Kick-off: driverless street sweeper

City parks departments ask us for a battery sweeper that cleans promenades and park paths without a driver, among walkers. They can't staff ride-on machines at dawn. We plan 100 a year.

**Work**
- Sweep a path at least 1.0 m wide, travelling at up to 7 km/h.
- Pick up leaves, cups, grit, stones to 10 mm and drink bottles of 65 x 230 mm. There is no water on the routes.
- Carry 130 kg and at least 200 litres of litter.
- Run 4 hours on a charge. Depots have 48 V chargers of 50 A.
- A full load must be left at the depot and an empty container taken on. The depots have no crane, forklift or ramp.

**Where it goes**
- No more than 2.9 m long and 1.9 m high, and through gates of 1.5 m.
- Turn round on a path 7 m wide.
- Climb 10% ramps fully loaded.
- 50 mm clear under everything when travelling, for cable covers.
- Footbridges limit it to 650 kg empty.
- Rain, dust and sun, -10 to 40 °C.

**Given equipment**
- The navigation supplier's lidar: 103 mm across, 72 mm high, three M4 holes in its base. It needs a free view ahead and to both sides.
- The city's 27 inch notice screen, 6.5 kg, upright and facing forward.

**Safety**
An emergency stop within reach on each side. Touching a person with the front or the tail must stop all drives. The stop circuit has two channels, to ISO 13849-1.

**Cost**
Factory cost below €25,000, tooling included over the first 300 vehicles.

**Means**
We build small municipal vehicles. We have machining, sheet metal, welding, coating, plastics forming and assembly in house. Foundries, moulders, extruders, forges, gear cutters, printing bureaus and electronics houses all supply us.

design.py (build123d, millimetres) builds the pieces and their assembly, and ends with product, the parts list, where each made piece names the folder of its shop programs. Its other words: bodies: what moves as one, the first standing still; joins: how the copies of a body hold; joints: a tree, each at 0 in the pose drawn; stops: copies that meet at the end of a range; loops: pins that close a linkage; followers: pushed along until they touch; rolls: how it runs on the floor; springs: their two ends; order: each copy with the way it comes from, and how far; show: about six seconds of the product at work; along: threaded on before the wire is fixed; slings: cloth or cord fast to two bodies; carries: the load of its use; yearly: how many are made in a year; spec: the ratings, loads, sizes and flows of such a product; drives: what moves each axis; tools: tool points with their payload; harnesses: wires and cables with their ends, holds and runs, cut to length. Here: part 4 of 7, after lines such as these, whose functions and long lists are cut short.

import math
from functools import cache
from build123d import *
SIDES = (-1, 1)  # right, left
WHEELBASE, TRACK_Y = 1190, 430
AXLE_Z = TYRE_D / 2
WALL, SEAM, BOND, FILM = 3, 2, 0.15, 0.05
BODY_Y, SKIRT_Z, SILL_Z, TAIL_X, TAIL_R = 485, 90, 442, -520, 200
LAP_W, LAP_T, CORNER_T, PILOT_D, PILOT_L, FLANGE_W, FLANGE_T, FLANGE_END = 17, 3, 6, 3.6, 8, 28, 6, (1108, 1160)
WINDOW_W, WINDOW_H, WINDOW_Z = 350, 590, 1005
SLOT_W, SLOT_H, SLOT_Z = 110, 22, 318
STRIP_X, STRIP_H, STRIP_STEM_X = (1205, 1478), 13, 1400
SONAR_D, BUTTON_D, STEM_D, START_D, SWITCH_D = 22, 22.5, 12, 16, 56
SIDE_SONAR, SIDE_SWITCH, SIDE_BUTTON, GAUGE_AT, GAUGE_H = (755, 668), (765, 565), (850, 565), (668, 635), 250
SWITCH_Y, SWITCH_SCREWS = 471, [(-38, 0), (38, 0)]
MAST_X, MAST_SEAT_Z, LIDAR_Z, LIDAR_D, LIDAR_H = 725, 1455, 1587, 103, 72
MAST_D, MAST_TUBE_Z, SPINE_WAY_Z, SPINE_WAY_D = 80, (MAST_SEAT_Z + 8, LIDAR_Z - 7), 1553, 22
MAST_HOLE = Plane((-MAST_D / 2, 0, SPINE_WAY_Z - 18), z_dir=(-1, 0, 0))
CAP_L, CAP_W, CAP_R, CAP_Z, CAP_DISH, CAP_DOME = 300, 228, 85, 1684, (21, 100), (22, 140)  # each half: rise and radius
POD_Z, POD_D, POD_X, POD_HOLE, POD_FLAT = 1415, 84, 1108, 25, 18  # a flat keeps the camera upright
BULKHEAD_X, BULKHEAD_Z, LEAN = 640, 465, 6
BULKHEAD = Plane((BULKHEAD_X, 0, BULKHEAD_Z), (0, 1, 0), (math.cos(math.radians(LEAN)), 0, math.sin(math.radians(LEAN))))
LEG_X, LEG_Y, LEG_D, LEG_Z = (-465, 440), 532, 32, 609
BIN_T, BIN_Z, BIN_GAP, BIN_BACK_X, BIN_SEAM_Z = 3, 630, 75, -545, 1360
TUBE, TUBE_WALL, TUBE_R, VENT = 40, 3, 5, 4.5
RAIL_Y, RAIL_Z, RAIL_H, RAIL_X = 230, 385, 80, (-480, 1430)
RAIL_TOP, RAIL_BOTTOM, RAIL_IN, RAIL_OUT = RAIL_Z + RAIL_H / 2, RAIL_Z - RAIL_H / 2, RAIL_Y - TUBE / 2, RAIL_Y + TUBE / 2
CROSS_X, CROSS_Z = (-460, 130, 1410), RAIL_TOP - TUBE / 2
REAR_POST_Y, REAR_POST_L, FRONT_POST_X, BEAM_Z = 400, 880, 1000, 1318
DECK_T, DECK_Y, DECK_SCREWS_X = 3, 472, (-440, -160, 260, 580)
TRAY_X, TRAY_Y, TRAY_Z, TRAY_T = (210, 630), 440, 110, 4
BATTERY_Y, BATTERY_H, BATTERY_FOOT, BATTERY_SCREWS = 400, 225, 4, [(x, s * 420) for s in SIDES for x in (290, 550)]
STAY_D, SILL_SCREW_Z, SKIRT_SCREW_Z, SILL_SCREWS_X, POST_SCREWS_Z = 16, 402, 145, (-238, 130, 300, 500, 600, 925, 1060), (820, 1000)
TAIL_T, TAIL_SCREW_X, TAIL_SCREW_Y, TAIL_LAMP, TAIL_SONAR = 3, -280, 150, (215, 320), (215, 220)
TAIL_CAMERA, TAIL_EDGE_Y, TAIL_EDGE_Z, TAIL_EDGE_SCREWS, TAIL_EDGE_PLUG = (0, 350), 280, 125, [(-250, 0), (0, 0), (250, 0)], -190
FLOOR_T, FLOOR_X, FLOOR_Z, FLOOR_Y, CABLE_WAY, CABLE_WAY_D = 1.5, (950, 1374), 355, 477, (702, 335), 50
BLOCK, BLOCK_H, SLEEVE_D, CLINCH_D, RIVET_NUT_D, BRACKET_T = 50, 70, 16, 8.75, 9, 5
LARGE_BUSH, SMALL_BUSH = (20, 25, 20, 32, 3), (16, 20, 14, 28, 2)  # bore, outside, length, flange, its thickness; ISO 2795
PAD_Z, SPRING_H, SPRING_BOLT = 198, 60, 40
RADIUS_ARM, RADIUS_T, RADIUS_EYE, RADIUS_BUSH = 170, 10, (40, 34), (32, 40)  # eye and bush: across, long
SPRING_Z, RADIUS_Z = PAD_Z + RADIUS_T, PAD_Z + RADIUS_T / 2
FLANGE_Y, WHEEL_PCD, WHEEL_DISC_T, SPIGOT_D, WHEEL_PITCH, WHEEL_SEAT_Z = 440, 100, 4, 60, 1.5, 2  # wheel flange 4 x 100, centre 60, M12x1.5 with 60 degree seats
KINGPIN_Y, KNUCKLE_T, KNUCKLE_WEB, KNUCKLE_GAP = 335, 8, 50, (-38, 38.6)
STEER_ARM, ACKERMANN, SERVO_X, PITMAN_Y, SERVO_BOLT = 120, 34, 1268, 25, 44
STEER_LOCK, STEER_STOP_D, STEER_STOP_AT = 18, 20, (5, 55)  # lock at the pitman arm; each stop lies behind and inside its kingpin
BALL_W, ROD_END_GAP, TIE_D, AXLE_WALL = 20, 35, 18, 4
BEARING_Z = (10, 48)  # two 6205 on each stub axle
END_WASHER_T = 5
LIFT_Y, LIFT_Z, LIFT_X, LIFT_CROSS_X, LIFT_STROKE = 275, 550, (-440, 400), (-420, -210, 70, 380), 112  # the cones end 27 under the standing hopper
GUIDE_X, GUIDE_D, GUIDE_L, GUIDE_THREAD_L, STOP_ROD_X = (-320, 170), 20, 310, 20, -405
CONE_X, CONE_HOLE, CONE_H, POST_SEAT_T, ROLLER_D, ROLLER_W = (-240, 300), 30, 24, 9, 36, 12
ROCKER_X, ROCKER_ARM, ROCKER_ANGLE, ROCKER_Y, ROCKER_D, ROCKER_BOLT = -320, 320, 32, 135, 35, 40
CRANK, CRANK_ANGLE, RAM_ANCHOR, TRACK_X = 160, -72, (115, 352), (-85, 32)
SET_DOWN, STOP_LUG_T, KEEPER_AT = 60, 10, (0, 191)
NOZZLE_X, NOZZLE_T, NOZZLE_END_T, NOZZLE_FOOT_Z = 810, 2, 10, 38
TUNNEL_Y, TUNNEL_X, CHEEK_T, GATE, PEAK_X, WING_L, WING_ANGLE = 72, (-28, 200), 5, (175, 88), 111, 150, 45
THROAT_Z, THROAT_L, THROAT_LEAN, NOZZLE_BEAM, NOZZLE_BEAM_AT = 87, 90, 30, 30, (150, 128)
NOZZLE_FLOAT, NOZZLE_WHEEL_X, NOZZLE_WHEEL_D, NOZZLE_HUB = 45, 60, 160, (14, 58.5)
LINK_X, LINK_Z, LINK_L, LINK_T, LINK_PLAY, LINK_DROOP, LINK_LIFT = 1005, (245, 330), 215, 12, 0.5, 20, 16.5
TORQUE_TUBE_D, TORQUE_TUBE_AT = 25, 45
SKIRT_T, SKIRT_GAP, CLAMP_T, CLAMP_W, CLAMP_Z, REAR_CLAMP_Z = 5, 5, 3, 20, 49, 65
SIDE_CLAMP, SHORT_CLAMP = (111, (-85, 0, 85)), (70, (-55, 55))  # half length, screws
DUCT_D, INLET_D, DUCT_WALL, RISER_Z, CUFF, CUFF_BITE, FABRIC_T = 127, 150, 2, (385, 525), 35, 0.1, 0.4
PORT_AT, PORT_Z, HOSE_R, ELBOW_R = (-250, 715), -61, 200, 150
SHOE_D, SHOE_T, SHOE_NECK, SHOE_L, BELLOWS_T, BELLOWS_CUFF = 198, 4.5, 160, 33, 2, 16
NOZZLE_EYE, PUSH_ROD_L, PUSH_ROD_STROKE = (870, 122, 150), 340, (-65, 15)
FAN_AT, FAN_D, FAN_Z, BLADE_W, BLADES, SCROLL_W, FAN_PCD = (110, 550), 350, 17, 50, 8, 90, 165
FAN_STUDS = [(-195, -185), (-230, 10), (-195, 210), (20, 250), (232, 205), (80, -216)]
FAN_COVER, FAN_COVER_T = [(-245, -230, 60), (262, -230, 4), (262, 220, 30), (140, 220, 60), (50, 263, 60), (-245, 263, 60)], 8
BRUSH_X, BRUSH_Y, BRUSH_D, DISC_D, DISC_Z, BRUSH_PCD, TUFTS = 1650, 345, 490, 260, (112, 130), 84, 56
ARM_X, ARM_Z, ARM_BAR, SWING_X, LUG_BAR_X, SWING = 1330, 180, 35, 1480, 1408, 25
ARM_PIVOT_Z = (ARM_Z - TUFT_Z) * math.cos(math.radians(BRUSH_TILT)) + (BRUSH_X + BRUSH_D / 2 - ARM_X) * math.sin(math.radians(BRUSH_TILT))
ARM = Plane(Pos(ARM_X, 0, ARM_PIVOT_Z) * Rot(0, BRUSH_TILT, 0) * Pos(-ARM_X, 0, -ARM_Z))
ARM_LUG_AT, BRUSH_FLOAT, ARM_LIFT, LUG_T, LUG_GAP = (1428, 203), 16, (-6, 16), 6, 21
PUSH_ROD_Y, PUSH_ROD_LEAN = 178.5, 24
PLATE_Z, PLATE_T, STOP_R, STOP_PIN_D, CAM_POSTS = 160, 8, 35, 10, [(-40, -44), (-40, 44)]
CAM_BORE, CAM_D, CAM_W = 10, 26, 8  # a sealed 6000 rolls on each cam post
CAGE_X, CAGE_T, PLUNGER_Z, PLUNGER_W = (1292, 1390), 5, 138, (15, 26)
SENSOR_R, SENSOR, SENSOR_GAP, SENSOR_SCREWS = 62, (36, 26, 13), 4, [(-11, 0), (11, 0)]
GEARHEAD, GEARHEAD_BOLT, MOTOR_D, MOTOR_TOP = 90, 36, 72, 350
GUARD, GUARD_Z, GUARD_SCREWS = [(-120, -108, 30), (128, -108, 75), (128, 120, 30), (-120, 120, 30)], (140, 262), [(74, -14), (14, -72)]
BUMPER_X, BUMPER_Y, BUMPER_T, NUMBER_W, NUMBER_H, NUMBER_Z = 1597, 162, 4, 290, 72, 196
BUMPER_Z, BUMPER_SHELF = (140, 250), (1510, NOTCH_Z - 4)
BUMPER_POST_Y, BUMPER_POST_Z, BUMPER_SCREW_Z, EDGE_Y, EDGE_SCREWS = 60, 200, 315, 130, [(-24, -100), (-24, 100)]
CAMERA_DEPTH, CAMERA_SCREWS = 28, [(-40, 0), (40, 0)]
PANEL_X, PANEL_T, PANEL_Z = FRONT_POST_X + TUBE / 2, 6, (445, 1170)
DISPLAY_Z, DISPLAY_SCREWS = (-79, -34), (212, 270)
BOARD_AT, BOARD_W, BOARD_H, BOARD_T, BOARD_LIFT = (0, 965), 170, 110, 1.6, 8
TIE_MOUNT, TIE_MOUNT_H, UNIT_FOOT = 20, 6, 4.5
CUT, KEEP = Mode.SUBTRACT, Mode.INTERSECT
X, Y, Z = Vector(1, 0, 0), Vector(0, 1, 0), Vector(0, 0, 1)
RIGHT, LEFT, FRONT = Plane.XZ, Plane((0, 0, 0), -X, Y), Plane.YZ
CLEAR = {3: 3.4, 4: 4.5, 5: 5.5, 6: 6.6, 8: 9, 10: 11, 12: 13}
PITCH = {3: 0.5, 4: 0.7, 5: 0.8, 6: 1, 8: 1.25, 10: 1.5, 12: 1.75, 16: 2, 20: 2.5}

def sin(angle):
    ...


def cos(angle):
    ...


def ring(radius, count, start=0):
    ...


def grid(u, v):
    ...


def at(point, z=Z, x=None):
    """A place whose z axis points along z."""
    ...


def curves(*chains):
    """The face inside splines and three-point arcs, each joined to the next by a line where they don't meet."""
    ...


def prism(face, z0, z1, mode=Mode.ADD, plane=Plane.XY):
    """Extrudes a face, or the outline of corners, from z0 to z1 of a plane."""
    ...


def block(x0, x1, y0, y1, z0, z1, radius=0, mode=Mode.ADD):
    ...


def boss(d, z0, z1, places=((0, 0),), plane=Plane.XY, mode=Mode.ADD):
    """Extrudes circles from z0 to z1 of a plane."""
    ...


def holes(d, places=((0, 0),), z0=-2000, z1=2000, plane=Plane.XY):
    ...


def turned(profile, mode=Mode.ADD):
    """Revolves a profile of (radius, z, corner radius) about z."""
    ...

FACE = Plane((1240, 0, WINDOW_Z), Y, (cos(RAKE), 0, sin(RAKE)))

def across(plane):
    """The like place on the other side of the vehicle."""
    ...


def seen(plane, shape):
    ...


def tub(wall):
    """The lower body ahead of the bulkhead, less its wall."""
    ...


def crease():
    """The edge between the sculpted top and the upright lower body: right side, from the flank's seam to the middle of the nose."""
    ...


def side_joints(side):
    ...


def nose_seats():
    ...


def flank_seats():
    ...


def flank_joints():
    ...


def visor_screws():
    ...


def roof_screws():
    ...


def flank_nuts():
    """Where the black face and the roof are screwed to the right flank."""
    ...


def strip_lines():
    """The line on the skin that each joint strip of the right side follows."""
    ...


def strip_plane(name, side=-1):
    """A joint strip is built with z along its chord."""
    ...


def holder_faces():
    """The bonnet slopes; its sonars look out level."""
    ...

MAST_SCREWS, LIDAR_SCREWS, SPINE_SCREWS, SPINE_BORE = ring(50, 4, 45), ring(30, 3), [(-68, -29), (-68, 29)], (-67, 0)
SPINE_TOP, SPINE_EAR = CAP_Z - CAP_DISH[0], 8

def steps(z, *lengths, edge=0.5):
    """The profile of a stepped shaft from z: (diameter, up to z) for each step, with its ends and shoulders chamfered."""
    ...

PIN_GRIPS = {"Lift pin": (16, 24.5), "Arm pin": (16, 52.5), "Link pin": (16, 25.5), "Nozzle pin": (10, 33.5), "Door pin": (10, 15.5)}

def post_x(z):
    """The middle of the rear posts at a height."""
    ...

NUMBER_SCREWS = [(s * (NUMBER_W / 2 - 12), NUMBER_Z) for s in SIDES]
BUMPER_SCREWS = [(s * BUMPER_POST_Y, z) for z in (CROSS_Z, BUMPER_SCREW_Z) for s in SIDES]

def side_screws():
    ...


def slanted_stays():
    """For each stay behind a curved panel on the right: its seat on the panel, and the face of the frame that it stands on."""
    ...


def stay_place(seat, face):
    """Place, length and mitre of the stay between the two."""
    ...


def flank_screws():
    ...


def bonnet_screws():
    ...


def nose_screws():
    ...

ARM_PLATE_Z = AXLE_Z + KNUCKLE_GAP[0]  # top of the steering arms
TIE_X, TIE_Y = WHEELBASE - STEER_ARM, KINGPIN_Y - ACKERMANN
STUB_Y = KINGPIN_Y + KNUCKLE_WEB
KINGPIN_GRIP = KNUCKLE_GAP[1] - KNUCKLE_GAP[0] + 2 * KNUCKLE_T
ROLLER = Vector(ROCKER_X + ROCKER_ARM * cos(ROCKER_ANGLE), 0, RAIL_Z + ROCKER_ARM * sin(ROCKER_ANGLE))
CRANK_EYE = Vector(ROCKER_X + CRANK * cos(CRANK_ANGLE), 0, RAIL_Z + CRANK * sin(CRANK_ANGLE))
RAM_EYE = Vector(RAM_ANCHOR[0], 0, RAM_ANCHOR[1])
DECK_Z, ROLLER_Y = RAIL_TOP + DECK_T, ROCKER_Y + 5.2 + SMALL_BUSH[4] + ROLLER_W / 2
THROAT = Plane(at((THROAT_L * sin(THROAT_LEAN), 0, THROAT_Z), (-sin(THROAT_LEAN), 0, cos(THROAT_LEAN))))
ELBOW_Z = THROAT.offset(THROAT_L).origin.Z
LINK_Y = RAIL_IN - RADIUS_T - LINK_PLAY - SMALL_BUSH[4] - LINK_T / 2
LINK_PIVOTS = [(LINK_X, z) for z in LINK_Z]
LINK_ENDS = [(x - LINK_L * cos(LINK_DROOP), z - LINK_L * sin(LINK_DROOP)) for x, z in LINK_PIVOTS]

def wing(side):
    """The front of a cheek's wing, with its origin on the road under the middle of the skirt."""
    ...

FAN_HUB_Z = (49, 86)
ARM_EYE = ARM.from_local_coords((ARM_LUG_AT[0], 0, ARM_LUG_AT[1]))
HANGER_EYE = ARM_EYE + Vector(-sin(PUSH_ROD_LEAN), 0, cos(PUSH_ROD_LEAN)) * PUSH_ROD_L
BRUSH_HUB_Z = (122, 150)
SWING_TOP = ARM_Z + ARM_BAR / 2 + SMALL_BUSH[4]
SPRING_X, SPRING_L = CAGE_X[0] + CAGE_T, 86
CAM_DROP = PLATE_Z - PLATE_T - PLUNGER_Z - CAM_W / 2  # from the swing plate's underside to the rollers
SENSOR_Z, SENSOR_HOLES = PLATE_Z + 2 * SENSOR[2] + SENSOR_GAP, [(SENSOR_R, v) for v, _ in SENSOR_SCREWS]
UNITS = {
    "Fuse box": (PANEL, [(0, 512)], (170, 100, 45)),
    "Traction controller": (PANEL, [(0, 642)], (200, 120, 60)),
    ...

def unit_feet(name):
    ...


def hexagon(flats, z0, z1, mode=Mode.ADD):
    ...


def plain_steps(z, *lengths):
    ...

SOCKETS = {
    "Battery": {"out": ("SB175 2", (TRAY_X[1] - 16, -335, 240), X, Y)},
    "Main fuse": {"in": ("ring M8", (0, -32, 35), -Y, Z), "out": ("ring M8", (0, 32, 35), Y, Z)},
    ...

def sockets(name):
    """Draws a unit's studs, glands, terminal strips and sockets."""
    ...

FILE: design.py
@cache
def make_right_light_strip():
    """It follows the crease round the corner of the nose."""
    line = [p for p in crease() if STRIP_X[0] - 15 < p.X < STRIP_X[1] + 20]
    with BuildPart() as stem:
        boss(11.8, -12, 2)
        sockets("Light strip")
    with BuildPart() as part:
        add(seen(RIGHT, tub(-4)))
        prism(curves([(p.X, p.Z - 10) for p in line], [(p.X, p.Z - 10 - STRIP_H) for p in line[::-1]]), 200, 600, KEEP)
        add(seen(RIGHT, tub(-0.1)), mode=CUT)
        add(seen(RIGHT, nose_seats()["strips"][0] * stem.part))
    return part.part


def make_nose_camera():
    with BuildPart() as part:
        block(-14, 14, -14, 14, -WALL - 24, -WALL - 0.3, 3)
        boss(11.9, -WALL - 1, 1.5)
        sockets("Nose camera")
    return part.part


def make_depth_camera():
    """It looks through the nose's slot without touching it."""
    with BuildPart() as part:
        block(2 - SLOT_W / 2, SLOT_W / 2 - 2, 1.5 - SLOT_H / 2, SLOT_H / 2 - 1.5, -CAMERA_DEPTH, 3, 9)
        holes(12, [(-36, 0), (0, 0), (36, 0)], 2, 4)
        holes(4, CAMERA_SCREWS, -CAMERA_DEPTH, 7 - CAMERA_DEPTH)
        sockets("Depth camera")
    return part.part


def make_safety_edge():
    """Hangs under the bumper's lip and stands out ahead of it."""
    with BuildPart() as part:
        prism([(-33, 0), (-33, -3), (-15, -3), (-15, -26), (20, -26, 12), (20, 0, 12)], -EDGE_Y, EDGE_Y, plane=RIGHT)
        holes(CLEAR[5], EDGE_SCREWS)
        sockets("Safety edge")
    return part.part


def make_tail_edge():
    with BuildPart() as part:
        prism([(-13, 0), (13, 0), (13, 36, 12), (-13, 36, 12)], -TAIL_EDGE_Y, TAIL_EDGE_Y, plane=FRONT)
        holes(5, TAIL_EDGE_SCREWS, 0, 9)
        sockets("Tail edge")
    return part.part


def sensor_block():
    w, h, high = SENSOR
    block(-w / 2, w / 2, -h / 2, h / 2, 0, high, 3)
    holes(CLEAR[4], SENSOR_SCREWS)
    holes(8, SENSOR_SCREWS, 7, high)


def make_swing_switch():
    with BuildPart() as part:
        sensor_block()
        sockets("Swing switch")
    return part.part


def make_swing_magnet():
    with BuildPart() as part:
        sensor_block()
    return part.part


def make_tail_camera():
    """It sees the standing hopper's legs and dock guides all the way in, and steers the vehicle back under it."""
    with BuildPart() as part:
        turned([(0, -16), (SONAR_D / 2 - 0.05, -16), (SONAR_D / 2 - 0.05, 0), (17, 0), (17, 8), (11, 9), (11, 16, 7), (0, 16)])
        sockets("Tail camera")
    return part.part


def make_clinch_nut():
    with BuildPart() as part:
        plain_steps(-2.2, (CLINCH_D + 0.1, 0), (11.1, 4.1))
        holes(6)
    return part.part


def make_tie_mount():
    with BuildPart() as part:
        block(-TIE_MOUNT / 2, TIE_MOUNT / 2, -TIE_MOUNT / 2, TIE_MOUNT / 2, 0, 1.5, 2)
        block(-7, 7, -2.5, 2.5, 0, TIE_MOUNT_H)
        block(-4, 4, -3, 3, 1.5, TIE_MOUNT_H - 1.5, mode=CUT)
    return part.part


def make_speaker():
    with BuildPart() as part:
        turned([(0, -42), (22, -42), (22, -26), (46, -6), (48, -6), (48, 0), (42, 0), (14, -16), (0, -13)])
        sockets("Speaker")
    return part.part


SPEAKER_DEPTH = 16


@cache
def make_right_speaker_ring():
    """Fills the gap between the flat speaker and the curved nose."""
    with BuildPart() as part:
        boss(100, -SPEAKER_DEPTH, 0)
        holes(88)
        add(seen(nose_seats()["speakers"][0], tub(WALL + BOND)), mode=KEEP)
    return part.part


def make_left_speaker_ring():
    with BuildPart() as part:
        boss(100, -SPEAKER_DEPTH, 0)
        holes(88)
        add(seen(nose_seats()["speakers"][1], tub(WALL + BOND)), mode=KEEP)
    return part.part


def make_pod_camera():
    with BuildPart() as part:
        turned([(0, -40), (20, -40), (20, -6), (28, -6), (28, 2), (22, 2), (20, -2), (0, 1)])
        block(-20, 20, POD_FLAT, 21, -40, -10, mode=CUT)
    return part.part


def make_lidar():
    with BuildPart() as part:
        turned(steps(0, (LIDAR_D, 14), (LIDAR_D - 3, LIDAR_H - 10), (LIDAR_D, LIDAR_H)))
        sockets("Lidar")
        holes(4, LIDAR_SCREWS, 0, 9)
    return part.part


def make_antenna():
    with BuildPart() as part:
        turned([(0, 0), (45, 0), (45, 22, 10), (0, 22)])
        sockets("Antenna")
    return part.part


def make_display():
    back, front = DISPLAY_Z
    with BuildPart() as part:
        block(-WINDOW_W / 2 - 18, WINDOW_W / 2 + 18, -WINDOW_H / 2 - 18, WINDOW_H / 2 + 18, back, front, 10)
        for u, v in grid(*DISPLAY_SCREWS):
            block(u - 24, u + 24, v - 15, v + 15, back, back + 3, 5)
        holes(CLEAR[6], grid(*DISPLAY_SCREWS))
        block(-60, 60, -200, -140, back - 18, back, 4)
        sockets("Display")
    return part.part


def make_standoff():
    with BuildPart() as part:
        hexagon(5.5, 0, BOARD_LIFT)
        boss(3, -PANEL_T, 0)
        holes(3, z0=2, z1=BOARD_LIFT)
    return part.part


def unit(name):
    """A box on two feet; those of aluminium have fins."""
    w, h, d = UNITS[name][2]
    with BuildPart() as part:
        block(-w / 2, w / 2, -h / 2, h / 2, 0, d, 4)
        if PIECES[name]["finish"] == "aluminium":
            with BuildSketch(Plane.XY.offset(d - 5)):
                with GridLocations(12, 0, int(w / 12) - 1, 1):
                    Rectangle(6, h)
            extrude(amount=5, mode=CUT)
        sockets(name)
        for u, v in unit_feet(name):
            block(u - 8, u + 8, v - 8, v + 8, 0, UNIT_FOOT, 2)
        holes(CLEAR[5 if UNITS[name][0] is BULKHEAD else 4], unit_feet(name))
    return part.part


def switch_body(name, depth):
    """A round body on a flange, its face just outside the skin."""
    turned(steps(-depth, (SWITCH_D, BODY_Y + 3 - SWITCH_Y), edge=1.5))
    block(-46, 46, -31, 31, 0, 4, 10)
    holes(CLEAR[5], SWITCH_SCREWS)
    sockets(name)

def make_isolator():
    face = BODY_Y + 3 - SWITCH_Y
    with BuildPart() as part:
        switch_body("Isolator", 42)
        holes(34, z0=face - 8, z1=face)
        block(-4, 4, -15, 15, face - 8, face + 3, 3)
    return part.part


def make_charge_socket():
    with BuildPart() as part:
        switch_body("Charge socket", 26)
    return part.part


def make_rod_end():
    with BuildPart() as part:
        boss(32, -6, 6, plane=Plane.YZ)
        boss(11.5, 13, 22)
        boss(12, 22, 54)
        Sphere(11.15, mode=CUT)
    return part.part


def make_rod_end_ball():
    with BuildPart() as part:
        Sphere(11.1)
        boss(16, -BALL_W / 2, BALL_W / 2)
        holes(12.05)
    return part.part


# ======================================================================== Parts list: each piece with the places of its copies, the right side first

PIECES, PLACES = {}, {}
STEEL, S355, SHAFT, STAINLESS = "mild steel S235", "structural steel S355", "steel C45", "stainless steel 304"
SHEET_ALLOY, BAR_ALLOY = "aluminium 5052-H32", "aluminium 6061-T6"
WHITE, BLACK, GLOSS, GREY, PLATED = "#f1f3f5 paint", "#1c1d20 paint", "#0b0c10 paint", "#4a4e54 paint", "zinc steel"
LOCKED = " with locking patch"
HERE = [Location()]


def made(name, material, finish, places, **more):
    PIECES[name], PLACES[name] = {"folder": name.lower().replace(" ", "_"), "material": material, "finish": finish, **more}, places


def bought(name, what, places, finish=None, grams=None, **more):
    PIECES[name], PLACES[name] = {"bought": what, **{key: value for key, value in dict(finish=finish, grams=grams, **more).items() if value}}, places


def threads(d, z0, z1, places=((0, 0),), male=False, pitch=None):
    return [{"male": male, "d": d, "pitch": pitch or PITCH[d], "from": [u, v, z0], "to": [u, v, z1]} for u, v in places]


def studs(name):
    """The foot and the way of each of a unit's terminal studs."""
    return [(Vector(mouth), row) for plug, mouth, _, row in SOCKETS[name].values() if plug == "ring M8"]


def stud_threads(name):
    return [thread for foot, way in studs(name) for thread in threads(8, foot.Z, foot.Z + 14 * way.Z, [(foot.X, foot.Y)], male=True)]


def on(places, z=0, points=((0, 0),), down=False):
    """Places at points and a height of other places, or of a piece's copies; down turns them over."""
    places = PLACES[places] if isinstance(places, str) else [getattr(p, "location", p) for p in places]
    return [place * Pos(u, v, z) * Rot(180 * down, 0, 0) for place in places for u, v in points]


def both(y, points):
    """At (x, z) on each side, upright."""
    return [Pos(x, s * y, z) for s in SIDES for x, z in points]


def outward(y, points, way=1):
    """At (x, z) on each side, with z pointing out of the vehicle, or into it."""
    return [at((x, s * y, z), Y * (s * way), X * (-s * way)) for s in SIDES for x, z in points]


def upright(*ys, x=0, z=0, turn=0):
    """Plates that are drawn in the side view."""
    return [Pos(x, y, z) * RIGHT.location * Rot(0, 0, turn) for y in ys]


def lengthwise(y, z):
    return [Pos(0, s * y, z) * FRONT.location for s in SIDES]


def crosswise(xs, z):
    return [Pos(x, 0, z) * RIGHT.location for x in xs]


def block_ends(places):
    return [end for place in places for end in on([place], BLOCK_H / 2) + on([place], -BLOCK_H / 2, down=True)]


def pair(seat):
    return [seat, across(seat)]


def tipped(places):
    """Places on a level brush arm, where they are at work."""
    return [ARM.location * place for place in places]


def astride(y):
    """The two lugs beside a push rod's eye."""
    return [y + s * (LUG_GAP + LUG_T) / 2 for s in SIDES]


# ---- Welded frame
made("Rail", STEEL, BLACK, lengthwise(RAIL_Y, RAIL_Z))
made("Crush sleeve", STEEL, BLACK, outward(RAIL_OUT, [(ROCKER_X + s * ROCKER_BOLT, RAIL_Z) for s in SIDES]))
made("Crossmember", S355, BLACK, crosswise(CROSS_X[:2], CROSS_Z))
made("Front crossmember", S355, BLACK, crosswise(CROSS_X[2:], CROSS_Z))
made("Bumper post", S355, BLACK, both(BUMPER_POST_Y, [(CROSS_X[2], 0)]))
made("Outrigger", STEEL, BLACK, crosswise([BULKHEAD_X + TUBE / 2], RAIL_TOP + TUBE / 2))
made("Rear post", STEEL, BLACK, [place * Rot(0, -LEAN, 0) for place in both(REAR_POST_Y, [(post_x(BULKHEAD_Z), BULKHEAD_Z)])])
made("Head bar", STEEL, BLACK, upright(0, x=post_x(BEAM_Z), z=BEAM_Z, turn=LEAN))
made("Front post", STEEL, BLACK, both(RAIL_Y, [(FRONT_POST_X, 0)]))
made("Roof beam", STEEL, BLACK, [at((0, s * RAIL_Y, BEAM_Z), X, Z) for s in SIDES])
made("Bulkhead", STEEL, BLACK, on([BULKHEAD]))
made("Keeper bar", STEEL, BLACK, [at(BULKHEAD.from_local_coords((*KEEPER_AT, -2 - TUBE / 2)), Y, -BULKHEAD.y_dir)])
made("Dock stop", STEEL, BLACK, [at((0, s * LIFT_Y, BIN_Z - TUBE / 2 - SET_DOWN), -X, Z) for s in SIDES])
made("Mast bracket", S355, BLACK, [Pos(MAST_X, 0)])
made("Battery tray", STEEL, BLACK, HERE)
made("Tray gusset", STEEL, BLACK, upright(-RAIL_Y, RAIL_Y, x=TRAY_X[1], z=RAIL_BOTTOM))
AXLE_PADS = both(RAIL_Y, [(0, PAD_Z)]) + both(RAIL_Y, [(WHEELBASE, PAD_Z)])
made("Spring seat", STEEL, BLACK, both(RAIL_Y, [(x, SPRING_Z + SPRING_H) for x in (0, WHEELBASE)]))
RADIUS_ARMS = [place * Rot(0, 0, 180 * (k > 1)) for k, place in enumerate(AXLE_PADS)]  # those of both axles point to the middle
RADIUS_PIVOTS = [at((x, s * RAIL_Y, RADIUS_Z), Y * s) for x in (RADIUS_ARM, WHEELBASE - RADIUS_ARM) for s in SIDES]
made("Radius hanger", S355, BLACK, [at((x, s * (RAIL_IN - RADIUS_T / 2), RADIUS_Z), Y * -way, X * way) for x, way in ((RADIUS_ARM, 1), (WHEELBASE - RADIUS_ARM, -1)) for s in SIDES])
made("Bush block", STEEL, BLACK, [Pos(x, s * y, z) for s in SIDES for x, y, z in (*((x, LIFT_Y, RAIL_Z) for x in GUIDE_X), (WHEELBASE, KINGPIN_Y, AXLE_Z))])
made("Mudguard", STEEL, BLACK, both((RAIL_OUT + FLOOR_Y) / 2, [(0, AXLE_Z)]))
made("Right wheel house", STEEL, BLACK, [Pos(WHEELBASE, 0, AXLE_Z) * Rot(0, 0, 180)])
made("Left wheel house", STEEL, BLACK, [Pos(WHEELBASE, 0, AXLE_Z)])
made("Sill tray", STEEL, BLACK, [at((0, 0, RAIL_BOTTOM - FLOOR_T / 2), Z * s) for s in SIDES])
made("Undertray", STEEL, BLACK, HERE)
bought("Tray grommet", "rubber grommet for a 50 hole, bore 40", [Pos(CABLE_WAY[0], -CABLE_WAY[1], RAIL_BOTTOM)], "black rubber", 8, material="rubber EPDM")
made("Ram lug", S355, BLACK, upright(0, x=RAM_EYE.X, z=RAM_EYE.Z))
made("Stop lug", STEEL, BLACK, [Pos(STOP_ROD_X, s * LIFT_Y, RAIL_TOP) * Rot(0, 0, s * 90) for s in SIDES])
made("Bridge", STEEL, BLACK, [Pos(NOZZLE_X, 0, RAIL_TOP)])
made("Riser", STAINLESS, BLACK, [Pos(NOZZLE_X, 0)])
made("Gallows", STEEL, BLACK, upright(*astride(NOZZLE_EYE[1]), x=NOZZLE_EYE[0], z=NOZZLE_EYE[2] + PUSH_ROD_L))
made("Hose port", STAINLESS, BLACK, on([BULKHEAD], 0, [PORT_AT]))
FAN = on([BULKHEAD], 0, [FAN_AT])
made("Fan inlet", STAINLESS, BLACK, FAN)
made("Port collar", STAINLESS, BLACK, PLACES["Hose port"])
made("Fan guard", STAINLESS, BLACK, FAN)
made("Scroll", STEEL, BLACK, FAN)
made("Inner duct wall", STEEL, BLACK, FAN)
made("Outer duct wall", STEEL, BLACK, FAN)
made("Duct lid", STEEL, BLACK, FAN)
made("Fan stud", STEEL, BLACK, on(FAN, SCROLL_W, FAN_STUDS))
made("Outer hanger", S355, BLACK, upright(-RAIL_OUT - 3, RAIL_OUT + 3))
made("Inner hanger", S355, BLACK, upright(3 - RAIL_IN, RAIL_IN - 3))
made("Eye stud", S355, BLACK, outward(PUSH_ROD_Y, [(HANGER_EYE.X, HANGER_EYE.Z)], -1))
made("Upper carrier", STEEL, BLACK, on([FACE], 0, [(0, DISPLAY_SCREWS[1])]))
made("Lower carrier", STEEL, BLACK, on([FACE], 0, [(0, -DISPLAY_SCREWS[1])]))
made("Sill stay", STEEL, BLACK, outward(BODY_Y - WALL, [(x, SILL_SCREW_Z) for x in (TAIL_SCREW_X, *SILL_SCREWS_X)]))
made("Post stay", STEEL, BLACK, outward(BODY_Y - WALL, [(post_x(z), z) for z in POST_SCREWS_Z]))
made("Switch bracket", STEEL, BLACK, [at((SIDE_SWITCH[0], s * SWITCH_Y, SIDE_SWITCH[1]), Y * s) for s in SIDES])
TAIL = Plane((TAIL_X, 0, 0), -Y, -X)
made("Tail stay", STEEL, BLACK, on([TAIL], -TAIL_T, [(-s * TAIL_SCREW_Y, SILL_SCREW_Z) for s in SIDES]))
for stay_name, (stay_seat, stay_face) in slanted_stays().items():
    made(stay_name, STEEL, BLACK, [stay_place(seat, face)[0] for seat, face in zip(pair(stay_seat), pair(stay_face))])
bought("Large bush", "flanged sintered bronze bush ISO 2795 20x25x20", block_ends(PLACES["Bush block"]) + outward(RAIL_IN - 20, [(ROCKER_X, RAIL_Z)], -1), "bronze", 32, material="sintered bronze")

# ---- Axles, steering and wheels
bought("Rubber spring", "rubber-metal spring block 112x50x60, 4 x M10, 3 kN", on(AXLE_PADS, RADIUS_T), "#202020 paint", 1400, threads=[t for z in (0, SPRING_H - 15) for t in threads(10, z, z + 15, [(s * SPRING_BOLT, 0) for s in SIDES])])
SPRING_BOLTS = [(s * SPRING_BOLT, 0) for s in SIDES]
bought("Upper spring screw", "ISO4762 M10x16" + LOCKED, on("Rubber spring", SPRING_H + 5, SPRING_BOLTS))
bought("Lower spring screw", "ISO4762 M10x30" + LOCKED, on(AXLE_PADS, -8, SPRING_BOLTS, True))
made("Radius arm", S355, BLACK, RADIUS_ARMS)
made("Radius eye", S355, BLACK, RADIUS_PIVOTS)
bought("Radius bush", "rubber-metal bush 12x32x40, with inner and outer steel sleeve", RADIUS_PIVOTS, "blackened steel", 130, material=STEEL)
bought("Radius bolt", "ISO4017 M12x70", on(RADIUS_PIVOTS, RADIUS_BUSH[1] / 2))
bought("Radius nut", "ISO7040 M12", on(RADIUS_PIVOTS, -RADIUS_BUSH[1] / 2 - RADIUS_T, down=True))
TRANSAXLE = "transaxle 48 V 2200 W brushless motor, rated 80 N m a wheel at 50 A, 25:1 gearbox with differential, Hall encoder and spring-applied brake"
WHEEL_THREADS = ring(WHEEL_PCD / 2, 4, 45)
bought("Transaxle", TRANSAXLE, [Pos(0, 0, AXLE_Z)], GREY, 33000)
bought("Axle shaft", TRANSAXLE, outward(0, [(0, AXLE_Z)]), "blackened steel", 2500, threads=threads(12, FLANGE_Y, FLANGE_Y - 12, WHEEL_THREADS, pitch=WHEEL_PITCH))
made("Axle beam", STEEL, BLACK, crosswise([WHEELBASE], AXLE_Z))
made("Axle pad", STEEL, BLACK, AXLE_PADS[2:])
SERVO = [Pos(SERVO_X, 0, PAD_Z)]
made("Servo plate", STEEL, BLACK, SERVO)
made("Steering stop", STEEL, BLACK, both(KINGPIN_Y - STEER_STOP_AT[1], [(WHEELBASE - STEER_STOP_AT[0], AXLE_Z)]))
made("Right knuckle", S355, BLACK, [Pos(WHEELBASE, -KINGPIN_Y, AXLE_Z) * Rot(0, 0, 180)])
made("Left knuckle", S355, BLACK, [Pos(WHEELBASE, KINGPIN_Y, AXLE_Z)])
made("Kingpin", "alloy steel 42CrMo4", PLATED, on(both(KINGPIN_Y, [(WHEELBASE, AXLE_Z)]), KNUCKLE_GAP[1] + KNUCKLE_T, down=True))
bought("Kingpin nut", "ISO7040 M16", on("Kingpin", KINGPIN_GRIP))
STUBS = outward(STUB_Y, [(WHEELBASE, AXLE_Z)])
made("Stub axle", S355, BLACK, STUBS)
made("Wheel hub", SHAFT, PLATED, STUBS)
made("Bearing spacer", STEEL, PLATED, STUBS)
bought("Bearing inner ring", "BEARING 6205 2RS", [stub * Pos(0, 0, z) for stub in STUBS for z in BEARING_Z])
bought("Bearing outer ring", "BEARING 6205 2RS", PLACES["Bearing inner ring"])
made("Hub washer", S355, PLATED, on(STUBS, BEARING_Z[1] + 15))
bought("Hub nut", "ISO7040 M16", on("Hub washer", END_WASHER_T))
WHEEL = "solid rubber wheel 330x100 on steel rim, 4 x 100, centre bore 60, cone seats, 400 kg"
bought("Tyre", WHEEL, outward(TRACK_Y, [(0, AXLE_Z), (WHEELBASE, AXLE_Z)]), "black rubber", 5000, material="rubber")
bought("Rim", WHEEL, PLACES["Tyre"], "#35373b paint", 3000, material=STEEL)
bought("Wheel bolt", "wheel bolt M12x1.5x18 with 60 degree cone", on("Tyre", FLANGE_Y - TRACK_Y + WHEEL_SEAT_Z, WHEEL_THREADS), "blackened steel", 48, threads=threads(12, 0, -18, male=True, pitch=WHEEL_PITCH))
STEERING = "servo motor 48 V 400 W with 100:1 planetary gearbox, absolute encoder and CAN driver"
bought("Steering servo", STEERING, SERVO, GREY, 5200)
bought("Servo shaft", STEERING, SERVO, "steel", 500, threads=threads(8, -48, -26))
bought("Servo screw", "ISO4762 M8x20" + LOCKED, on(SERVO, 12, grid(SERVO_BOLT, SERVO_BOLT)))
made("Pitman arm", STEEL, BLACK, [Pos(SERVO_X, 0, ARM_PLATE_Z)])
made("Pitman hub", S355, BLACK, PLACES["Pitman arm"])
bought("Pitman screw", "ISO4762 M8x50" + LOCKED, on("Pitman arm", -KNUCKLE_T, down=True))
BALLS = [(s * y, s * way) for s in SIDES for y, way in ((PITMAN_Y, 1), (TIE_Y, -1))]
ROD_END = "rod end M12 male with sealed ball, ISO 12240-4"
bought("Rod end", ROD_END, [at((TIE_X, y, ARM_PLATE_Z + BALL_W / 2), Y * way, Z) for y, way in BALLS], PLATED, 70, threads=threads(12, 22, 54, male=True))
bought("Rod end ball", ROD_END, [Pos(TIE_X, y, ARM_PLATE_Z + BALL_W / 2) for y, _ in BALLS], "steel", 25)
bought("Jam nut", "ISO4035 M12", [place * Rot(0, 0, 90) for place in on("Rod end", ROD_END_GAP, down=True)])
made("Tie rod", STEEL, PLATED, on(PLACES["Rod end"][::2], ROD_END_GAP))
bought("Ball bolt", "ISO4017 M12x45", on("Rod end ball", BALL_W / 2))
bought("Ball nut", "ISO7040 M12", on("Rod end ball", -BALL_W / 2 - KNUCKLE_T, down=True))

# ---- Battery, deck and hopper lift
bought("Battery", "LiFePO4 battery pack 48 V 200 Ah in a steel case, with BMS protection, thermistor and precharge", HERE, GREY, 85000)
made("Skirt bracket", STEEL, BLACK, [Pos(x, y, TRAY_Z + BATTERY_FOOT) * Rot(0, 0, math.copysign(90, y)) for x, y in BATTERY_SCREWS])
bought("Battery screw", "ISO4762 M8x25", on("Skirt bracket", BRACKET_T))
bought("Battery nut", "ISO7040 M8", on("Skirt bracket", -BATTERY_FOOT - TRAY_T, down=True))
made("Rocker shaft", S355, BLACK, crosswise([ROCKER_X], RAIL_Z))
made("Rocker arm", S355, BLACK, upright(-ROCKER_Y, ROCKER_Y, x=ROCKER_X, z=RAIL_Z, turn=ROCKER_ANGLE))
made("Rocker crank", S355, BLACK, upright(0, x=ROCKER_X, z=RAIL_Z, turn=CRANK_ANGLE))
made("Rocker bearing", STEEL, PLATED, [at((ROCKER_X, s * (RAIL_IN - 10), RAIL_Z), X, Z) for s in SIDES])
bought("Rocker screw", "ISO4762 M10x55" + LOCKED, PLACES["Crush sleeve"])
RAM = "linear actuator 48 V 120 W, 6800 N, 100 mm stroke, self-locking lead screw, end switches, CAN driver that reports stroke and current"  # it uses the middle 60; both ends are taught on the lift's stops
bought("Ram case", RAM, [at(RAM_EYE, CRANK_EYE - RAM_EYE, Z)], GREY, 4200)
bought("Ram rod", RAM, PLACES["Ram case"], "stainless steel", 900)
made("Lift pin", SHAFT, PLATED, [at(eye - Y * 12, Y) for eye in (RAM_EYE, CRANK_EYE)] + outward(ROCKER_Y - 5, [(ROLLER.X, ROLLER.Z)]))
made("Deck", SHEET_ALLOY, BLACK, [Pos(0, 0, RAIL_TOP)])
bought("Deck screw", "ISO7380 M6x16", both(RAIL_Y, [(x, DECK_Z) for x in DECK_SCREWS_X]), "blackened steel")
made("Lift beam", STEEL, BLACK, lengthwise(LIFT_Y, LIFT_Z + TUBE / 2))
made("Cross tube", STEEL, BLACK, crosswise(LIFT_CROSS_X, LIFT_Z + TUBE / 2) + crosswise(LEG_X, BIN_Z - TUBE / 2))
made("Track plate", S355, BLACK, upright(-ROLLER_Y, ROLLER_Y))
made("Roller", SHAFT, PLATED, outward(ROLLER_Y, [(ROLLER.X, ROLLER.Z)]))
made("Post seat", STEEL, BLACK, both(LIFT_Y, [(x, LIFT_Z) for x in GUIDE_X]))
made("Stop rod", STEEL, BLACK, both(LIFT_Y, [(STOP_ROD_X, LIFT_Z)]))
made("Stop collar", STEEL, BLACK, PLACES["Stop rod"])
bought("Stop nut", "ISO7040 M12", on("Stop rod", RAIL_TOP - STOP_LUG_T - LIFT_Z, down=True))
# The posts are nitrocarburised against rust before they are blackened
made("Guide post", "hardened shaft steel", "blackened steel", on("Post seat", -POST_SEAT_T))
bought("Post screw", "ISO4762 M8x25" + LOCKED, on("Post seat", TUBE_WALL))
bought("Post collar", "slit clamp collar 20x40x15 with its M6 screw and locking patch, holds 5 kN", [at((GUIDE_X[1], s * LIFT_Y, RAIL_Z - BLOCK_H / 2 - LARGE_BUSH[4]), -Z, X * s) for s in SIDES],
       PLATED, 105, material=STEEL)
made("Cone", SHAFT, PLATED, on(both(LIFT_Y, [(x, LIFT_Z + TUBE) for x in CONE_X]), down=True))
bought("Cone washer", "ISO7089 M12", on("Cone", TUBE))
bought("Cone nut", "ISO7040 M12", on("Cone washer", 2.5))

# ---- Nozzle, hose and fan
NOZZLE = [Pos(NOZZLE_X, 0)]
made("Nozzle hood", STAINLESS, "stainless steel", NOZZLE)
made("Right cheek", STAINLESS, "stainless steel", [NOZZLE[0] * Rot(0, 0, 180)])
made("Left cheek", STAINLESS, "stainless steel", NOZZLE)
made("Nozzle beam", STAINLESS, "stainless steel", crosswise([NOZZLE_X + NOZZLE_BEAM_AT[0]], NOZZLE_BEAM_AT[1]))
made("Nozzle end", STAINLESS, "stainless steel", upright(*(s * (RAIL_IN - NOZZLE_END_T / 2) for s in SIDES), x=NOZZLE_X))
made("Nozzle axle", STAINLESS, "stainless steel", outward(RAIL_IN, [(NOZZLE_X + NOZZLE_WHEEL_X, NOZZLE_WHEEL_D / 2)]))
bought("Nozzle wheel", "rubber-tyred nylon wheel 160x40, plain bore 16, 130 kg", PLACES["Nozzle axle"], "black rubber", 650, material="PA6")
made("Nozzle spigot", STAINLESS, "stainless steel", [at((NOZZLE_X, 0, ELBOW_Z), way) for way in (-THROAT.z_dir, Z)])
made("Nozzle lug", STAINLESS, "stainless steel", upright(*astride(NOZZLE_EYE[1]), x=NOZZLE_EYE[0], z=NOZZLE_EYE[2]))
made("Rear skirt", "rubber NR", "black rubber", [at((NOZZLE_X + TUNNEL_X[0], 0, REAR_CLAMP_Z), -X, -Y)])
made("Side skirt", "rubber NR", "black rubber", outward(TUNNEL_Y + CHEEK_T, [(NOZZLE_X + TUNNEL_X[0] + SIDE_CLAMP[0], CLAMP_Z)]))
made("Wing skirt", "rubber NR", "black rubber", [NOZZLE[0] * place for place in on([wing(s) for s in SIDES], 0, [(0, CLAMP_Z)])])
made("Side clamp", STAINLESS, "stainless steel", on("Side skirt", SKIRT_T))
made("Short clamp", STAINLESS, "stainless steel", on("Rear skirt", SKIRT_T) + on("Wing skirt", SKIRT_T))
SIDE_SKIRT_SCREWS, SHORT_SKIRT_SCREWS = ([(u, 0) for u in screws] for _, screws in (SIDE_CLAMP, SHORT_CLAMP))
bought("Skirt screw", "ISO7380 M5x12" + LOCKED, on("Side clamp", CLAMP_T, SIDE_SKIRT_SCREWS) + on("Wing skirt", SKIRT_T + CLAMP_T, SHORT_SKIRT_SCREWS), "stainless steel")
bought("Rear skirt screw", "ISO7380 M5x20", on("Rear skirt", SKIRT_T + CLAMP_T, SHORT_SKIRT_SCREWS), "stainless steel")
bought("Skirt nut", "ISO7040 M5", on("Rear skirt", -NOZZLE_T, SHORT_SKIRT_SCREWS, True), "stainless steel")
for link_name, link_z in zip(("Lower link", "Upper link"), LINK_Z):
    made(link_name, S355, BLACK, upright(-LINK_Y, LINK_Y, x=LINK_X, z=link_z, turn=180 + LINK_DROOP))
made("Torque tube", S355, BLACK, crosswise([LINK_X - TORQUE_TUBE_AT * cos(LINK_DROOP)], LINK_Z[0] - TORQUE_TUBE_AT * sin(LINK_DROOP)))
bought("Link bush", "flanged sintered bronze bush ISO 2795 16x20x14", outward(LINK_Y + LINK_T / 2, LINK_PIVOTS + LINK_ENDS), "bronze", 16, material="sintered bronze")
made("Link pin", "stainless steel 303", "stainless steel", outward(RAIL_IN, LINK_PIVOTS, -1) + outward(RAIL_IN, LINK_ENDS, -1))
bought("Link clip", "DIN6799 12", on("Link pin", PIN_GRIPS["Link pin"][1] + 0.05), "stainless steel")
made("Nozzle pin", SHAFT, PLATED, [at(Vector(NOZZLE_EYE) + Vector(0, LUG_GAP / 2 + LUG_T, z), -Y) for z in (0, PUSH_ROD_L)] + outward(PUSH_ROD_Y - LUG_GAP / 2 - LUG_T, [(ARM_EYE.X, ARM_EYE.Z)]))
PUSH_ROD = "linear actuator 24 V 30 W, 500 N, 80 mm stroke, self-locking lead screw, adjustable end switches"  # the outer switch stops the pin partway down its slot
bought("Push rod case", PUSH_ROD, [at(HANGER_EYE + Y * (s * PUSH_ROD_Y), ARM_EYE - HANGER_EYE, X) for s in SIDES] + [at(Vector(NOZZLE_EYE) + Z * PUSH_ROD_L, -Z, X)], "aluminium", 850)
bought("Push rod", PUSH_ROD, PLACES["Push rod case"], "stainless steel", 200)
bought("Nozzle hose", "concertina suction hose of polyurethane-coated fabric on a wire helix, bore 127, 240 long, closes up 4:1", NOZZLE, "black fabric", 220, material="fabric")
bought("Hose", "wire-reinforced polyurethane suction hose, bore 127", HERE, "#55585c plastic", 1450, material="TPU")
bought("Hose clip", "worm-drive hose clip 120-140, DIN 3017", on(NOZZLE, RISER_Z[1] - 18) + on("Hose port", 58), "stainless steel", 45)
bought("Cuff clip", "worm-drive hose clip 110-130, DIN 3017", on(NOZZLE, ELBOW_Z + THROAT_L - CUFF / 2) + on(NOZZLE, RISER_Z[0] + CUFF / 2), "stainless steel", 42)
PORTS = PLACES["Hose port"] + FAN
made("Port shoe", "HDPE", "black plastic", on(PORTS, -BIN_GAP))
bought("Port bellows", "EPDM bellows with cuffs 150 and 160, free length 70, 4 N/mm", PORTS, "black rubber", 150, material="rubber EPDM")
bought("Bellows clip", "worm-drive hose clip 150-170, DIN 3017", on(PORTS, -2 - BELLOWS_CUFF / 2) + on("Port shoe", SHOE_L - BELLOWS_CUFF / 2), "stainless steel", 50)
made("Fan cover", SHEET_ALLOY, "aluminium", on(FAN, SCROLL_W))
bought("Fan cover screw", "ISO4762 M6x16" + LOCKED, on("Fan cover", FAN_COVER_T, FAN_STUDS))
FAN_MOTOR = "brushless motor 48 V 1300 W 3250 rpm with CAN driver, flange mounted, shaft 19"
bought("Fan motor", FAN_MOTOR, on("Fan cover", FAN_COVER_T), GREY, 8200)
bought("Fan shaft", FAN_MOTOR, PLACES["Fan motor"], "steel", 450, threads=threads(8, -48, -26))
bought("Fan motor screw", "ISO4762 M8x30", on("Fan motor", 10, ring(FAN_PCD / 2, 4, 45)))
bought("Fan motor nut", "ISO7040 M8", on("Fan motor screw", -10 - FAN_COVER_T, down=True))
made("Fan shroud", SHEET_ALLOY, "aluminium", FAN)
made("Fan disc", SHEET_ALLOY, "aluminium", FAN)
made("Fan blade", SHEET_ALLOY, "aluminium", [FAN[0] * Rot(0, 0, 360 * k / BLADES) for k in range(BLADES)])
made("Fan hub", BAR_ALLOY, "aluminium", FAN)

# ---- Brush gear
made("Brush arm", STEEL, BLACK, tipped(Pos(ARM_X, 0) * place for place in lengthwise(RAIL_Y, ARM_Z)))
made("Lug bar", STEEL, BLACK, tipped(outward(PUSH_ROD_Y, [(LUG_BAR_X, ARM_Z)], -1)))
made("Arm lug", S355, BLACK, tipped(upright(*astride(-PUSH_ROD_Y), *astride(PUSH_ROD_Y), x=ARM_LUG_AT[0], z=ARM_LUG_AT[1])))
PIVOTS = tipped(both(RAIL_Y, [(SWING_X, 0)]))
ARM_BUSHES = tipped(at(Vector(x, s * RAIL_Y, ARM_Z) + way * (ARM_BAR / 2), way) for s in SIDES for x, way in ((ARM_X, Y), (ARM_X, -Y), (SWING_X, Z), (SWING_X, -Z)))
bought("Small bush", "flanged sintered bronze bush ISO 2795 16x20x14", ARM_BUSHES + on("Roller", -ROLLER_W / 2, down=True), "bronze", 16, material="sintered bronze")
made("Arm pin", SHAFT, PLATED, outward(RAIL_IN - 6, [(ARM_X, ARM_PIVOT_Z)]))
bought("Stop pin", "spring pin ISO 8752 10x45", tipped(both(RAIL_Y, [(SWING_X - STOP_R, ARM_Z + ARM_BAR / 2 - 45)])), "blackened steel", 17, material="spring steel")
made("Spring cage", S355, BLACK, tipped(both(RAIL_Y, [(0, 0)])))
made("Plunger", S355, PLATED, tipped(both(RAIL_Y, [(0, PLUNGER_Z)])))
made("Cam post", S355, BLACK, on(PIVOTS, PLATE_Z - PLATE_T, CAM_POSTS, True))
bought("Cam inner ring", "BEARING 6000 2RS", on("Cam post", CAM_DROP), "steel", 5)
bought("Cam outer ring", "BEARING 6000 2RS", PLACES["Cam inner ring"], "steel", 14)
bought("Cam clip", "DIN6799 8", on("Cam inner ring", CAM_W + 0.05))
made("Swing spring", "spring steel", PLATED, tipped(at((SPRING_X, s * RAIL_Y, PLUNGER_Z), X) for s in SIDES))
made("Swing plate", S355, BLACK, tipped(at((SWING_X, s * RAIL_Y, PLATE_Z - PLATE_T / 2), Z * s) for s in SIDES))
made("Swing pin", "alloy steel 42CrMo4", BLACK, PIVOTS)
bought("Swing washer", "ISO7089 M12", on(PIVOTS, SWING_TOP))
bought("Swing nut", "ISO7040 M12", on("Swing washer", 2.5))
BRUSHES = tipped(both(BRUSH_Y, [(BRUSH_X, 0)]))
BRUSH_MOTOR = "DC gear motor 48 V 150 W with 30:1 gearbox, 100 rpm, sealed, shaft 20"
bought("Brush motor", BRUSH_MOTOR, on(BRUSHES, PLATE_Z), BLACK, 3200, threads=threads(8, 0, 16, grid(GEARHEAD_BOLT, GEARHEAD_BOLT)))
bought("Brush shaft", BRUSH_MOTOR, PLACES["Brush motor"], "steel", 400, threads=threads(8, -37, -15))
bought("Brush motor screw", "ISO4762 M8x20" + LOCKED, on("Brush motor", -PLATE_T, grid(GEARHEAD_BOLT, GEARHEAD_BOLT), True))
made("Brush hub", BAR_ALLOY, "aluminium", BRUSHES)
made("Shaft washer", S355, PLATED, on(BRUSHES, BRUSH_HUB_Z[0], down=True) + on(FAN, FAN_HUB_Z[0], down=True))
bought("Shaft screw", "ISO4762 M8x20" + LOCKED, on("Shaft washer", END_WASHER_T))
BRUSH = "disc side brush 490, nylon tufts in a polypropylene disc with steel bolt sleeves"
bought("Brush disc", BRUSH, BRUSHES, "#c9ccd0 plastic", 800, material="PP")
bought("Bristles", BRUSH, BRUSHES, "#2a2a2c plastic", 700, material="PA6")
bought("Brush screw", "ISO4762 M8x30" + LOCKED, on(BRUSHES, DISC_Z[0], ring(BRUSH_PCD / 2, 4, 45), True))
made("Right guard", "PA12", GREY, [BRUSHES[0] * Rot(0, 0, 180)])
made("Left guard", "PA12", GREY, BRUSHES[1:])
bought("Guard screw", "ISO4762 M5x110" + LOCKED, tipped(Pos(BRUSH_X + u, s * (BRUSH_Y + v), GUARD_Z[1]) for s in SIDES for u, v in GUARD_SCREWS), "stainless steel")
made("Switch tab", STEEL, BLACK, on(PIVOTS, SENSOR_Z))
bought("Swing switch", "coded magnetic safety switch 36x26x13, two reed contacts, 24 V 0.4 A, IP67", tipped(at((SWING_X + SENSOR_R, s * RAIL_Y, SENSOR_Z), -Z, Y * s) for s in SIDES), "black plastic", 25)
bought("Swing magnet", "coded magnet 36x26x13", tipped(at((SWING_X + SENSOR_R, s * RAIL_Y, PLATE_Z), Z, Y) for s in SIDES), "black plastic", 20)
bought("Sensor screw", "ISO4762 M4x12" + LOCKED, on("Swing switch", 7, SENSOR_SCREWS) + on("Swing magnet", 7, SENSOR_SCREWS), "stainless steel")
made("Bumper", S355, GREY, HERE)
made("Bumper rib", S355, GREY, upright(-BUMPER_POST_Y, BUMPER_POST_Y))
bought("Bumper screw", "ISO4762 M6x20" + LOCKED, on([FRONT], RAIL_X[1] + BUMPER_T, BUMPER_SCREWS))
made("Number plate", SHEET_ALLOY, WHITE, on([FRONT], BUMPER_X))
bought("Number plate screw", "ISO7380 M4x6", on("Number plate", 2, NUMBER_SCREWS))

# ---- Skin
made("Right side", "ABS", WHITE, on([RIGHT]))
made("Left side", "ABS", WHITE, on([LEFT]))
made("Tail panel", SHEET_ALLOY, WHITE, HERE)
made("Nose", "ABS", WHITE, on([FRONT]))
made("Bonnet", "ABS", WHITE, HERE)
made("Right flank", "ABS", WHITE, on([RIGHT]))
made("Left flank", "ABS", WHITE, on([LEFT]))
made("Flank flange", "ABS", "white plastic", upright(*(s * (BODY_Y - WALL - FILM - FLANGE_T / 2) for s in SIDES)))
made("Nose strip", "PA12", "white plastic", on([strip_plane("nose strip")]))
for strip_name in (name for name in strip_lines() if name != "nose strip"):
    for hand, s in zip(("Right", "Left"), SIDES):
        made(f"{hand} {strip_name}", "PA12", "white plastic", on([strip_plane(strip_name, s)]))
for hand, hand_plane in (("right", RIGHT), ("left", LEFT)):
    bought(f"{hand.title()} vent membrane", f"self-adhesive vent filter 100x200, ePTFE membrane on polyester felt, IP66, {hand}", on([hand_plane]), "dark grey felt", 8, material="felt")
made("Roof band", "ABS", WHITE, HERE)
made("Roof", "ABS", GLOSS, HERE)
made("Roof collar", "PA12", "black plastic", HERE)
bought("Bulkhead seal", "push-on EPDM edge seal for 2 mm sheet, adhesive in its channel, sponge lip 22 high, 2840 long", PLACES["Bulkhead"], "black rubber", 350, material="rubber EPDM")
bought("Brow seal", "self-adhesive EPDM sponge wedge strip, 660 long", HERE, "black rubber", 6, material="rubber EPDM")
bought("Right band seal", "self-adhesive EPDM sponge strip, 120 long, right", HERE, "black rubber", 1, material="rubber EPDM")
bought("Left band seal", "self-adhesive EPDM sponge strip, 120 long, left", HERE, "black rubber", 1, material="rubber EPDM")
made("Visor", "ABS", GLOSS, on([FACE]))
made("Window", "PC", "#1b222b plastic", on([FACE]))  # smoked: the display shines through it
MAST = [Pos(MAST_X, 0)]
made("Mast foot", SHEET_ALLOY, "aluminium", MAST)
made("Mast tube", BAR_ALLOY, "aluminium", MAST)
made("Mast head", SHEET_ALLOY, "aluminium", MAST)
made("Pedestal", "ABS", GLOSS, MAST)
made("Spine", "PA12", GLOSS, MAST)
made("Cap dish", "ABS", WHITE, on(MAST, CAP_Z, down=True))
made("Cap dome", "ABS", WHITE, on(MAST, CAP_Z + BOND))
made("Pod", "PA12", GLOSS, HERE)
SPEAKERS = nose_seats()["speakers"]
made("Right speaker ring", "PA12", "black plastic", on(SPEAKERS[:1]))
made("Left speaker ring", "PA12", "black plastic", on(SPEAKERS[1:]))
WASHER_SCREW = "button head screw M5x12 with captive washer 15, stainless, white head"
bought("Side screw", WASHER_SCREW, outward(BODY_Y, side_screws()), WHITE, 4, threads=threads(5, 0, -11, male=True))
bought("Joint screw", "TAPPING 4.8x13", on(flank_joints() + [across(seat) for seat in flank_joints()], 0.04) + on([seat for s in SIDES for seat in side_joints(s)]), "stainless steel")
bought("Tail screw", "ISO7380 M5x12", outward(BODY_Y, [(TAIL_SCREW_X, SILL_SCREW_Z)]) + on("Tail stay", TAIL_T), "stainless steel")
bought("Nose screw", "ISO7380 M5x12", on(nose_screws()), "stainless steel")
bought("Bonnet screw", "ISO7380 M5x12", on(bonnet_screws(), 0.04), "stainless steel")

bought("Flank screw", "ISO7380 M5x12", on(flank_screws() + [across(seat) for seat in flank_screws()], 0.02), WHITE)
bought("Mast screw", "ISO4762 M5x12" + LOCKED, on(MAST, MAST_SEAT_Z - 3, MAST_SCREWS, True))
bought("Visor screw", "ISO7380 M5x12", on(visor_screws(), WALL + FILM), "blackened steel")
bought("Roof screw", "ISO7380 M5x12", on(roof_screws(), WALL + FILM), "blackened steel")
bought("Cap screw", "ISO7380 M5x16", on(MAST, SPINE_TOP - SPINE_EAR, SPINE_SCREWS, True), "blackened steel")
NUT_SEATS = [seat.offset(-WALL - bed) for seat, bed in zip(flank_nuts(), (2 * BOND, 2 * BOND, 2 * BOND, BOND))]
bought("Bonded nut", "nut M5 on a bonding flange 16, stainless", on(NUT_SEATS + [across(seat) for seat in NUT_SEATS], down=True) + on(MAST, SPINE_TOP + WALL + BOND, SPINE_SCREWS),
       "stainless steel", 3, threads=threads(5, 0, 6))
bought("Grommet", "rubber grommet for a 22 hole, bore 16", [MAST[0] * MAST_HOLE.location], "black rubber", 3, material="rubber EPDM")

# ---- Sensors, lamps and electrics
for holder_name, holder_face in zip(("Right", "Middle", "Left"), holder_faces()):
    made(f"{holder_name} sonar holder", "PA12", WHITE, on([holder_face]))
SONARS = on(holder_faces(), -0.7) + pair(flank_seats()["sonar"]) + outward(BODY_Y, [SIDE_SONAR]) + on([TAIL], 0, [(-s * TAIL_SONAR[0], TAIL_SONAR[1]) for s in SIDES])
bought("Sonar", "ultrasonic range sensor 22 mm, sealed", on(SONARS), "black plastic", 25)
bought("Dome camera", "fisheye dome camera 12 V 1 W, GMSL", on(pair(flank_seats()["dome"])), "#2b3038 plastic", 110)
bought("Nose camera", "board camera 12 V 1 W, GMSL", on([nose_seats()["camera"]]), "black plastic", 30)
bought("Depth camera", "stereo depth camera 5 V 2 W, USB", [at(nose_seats()["slot"].origin, X, Y)], "black plastic", 80, threads=threads(4, -CAMERA_DEPTH, 7 - CAMERA_DEPTH, CAMERA_SCREWS))
made("Camera bracket", STEEL, GREY, on("Depth camera", -CAMERA_DEPTH))
bought("Camera screw", "ISO4762 M4x8" + LOCKED, on("Camera bracket", -3, CAMERA_SCREWS, True))
bought("Safety edge", "safety contact edge 260 long on its rail, two NC contacts, 24 V 1 A", [Pos(BUMPER_X, 0, BUMPER_Z[0])], "black plastic", 280)
bought("Edge screw", "ISO7380 M5x8" + LOCKED, on("Safety edge", -3, EDGE_SCREWS, True))
bought("Tail edge", "safety contact edge 560 long on its rail, two NC contacts, 24 V 1 A", on([TAIL], 0, [(0, TAIL_EDGE_Z)]), "black plastic", 520, threads=threads(5, 0, 9, TAIL_EDGE_SCREWS))
bought("Tail edge screw", "ISO7380 M5x10" + LOCKED, on("Tail edge", -TAIL_T, TAIL_EDGE_SCREWS, True), "stainless steel")
bought("Tail camera", "sealed fisheye camera 12 V 1 W, GMSL", on([TAIL], 0, [TAIL_CAMERA]), "black plastic", 45)
bought("Pod camera", "sealed camera 12 V 2 W, GMSL, with lead", [at((POD_X, 0, POD_Z), X)], "#1d2530 plastic", 120)
bought("Lidar", "16-line lidar 12 V 8 W, 103 x 72, with three M4 and its lead in the base", on(MAST, LIDAR_Z), "#141c28 plastic", 830, threads=threads(4, 0, 9, LIDAR_SCREWS))
bought("Lidar screw", "ISO4762 M4x12", on(MAST, MAST_TUBE_Z[1], LIDAR_SCREWS, True))
bought("Antenna", "GNSS and 5G puck antenna with three leads", on(MAST, SPINE_TOP + WALL, [(25, 0)]), "black plastic", 150)
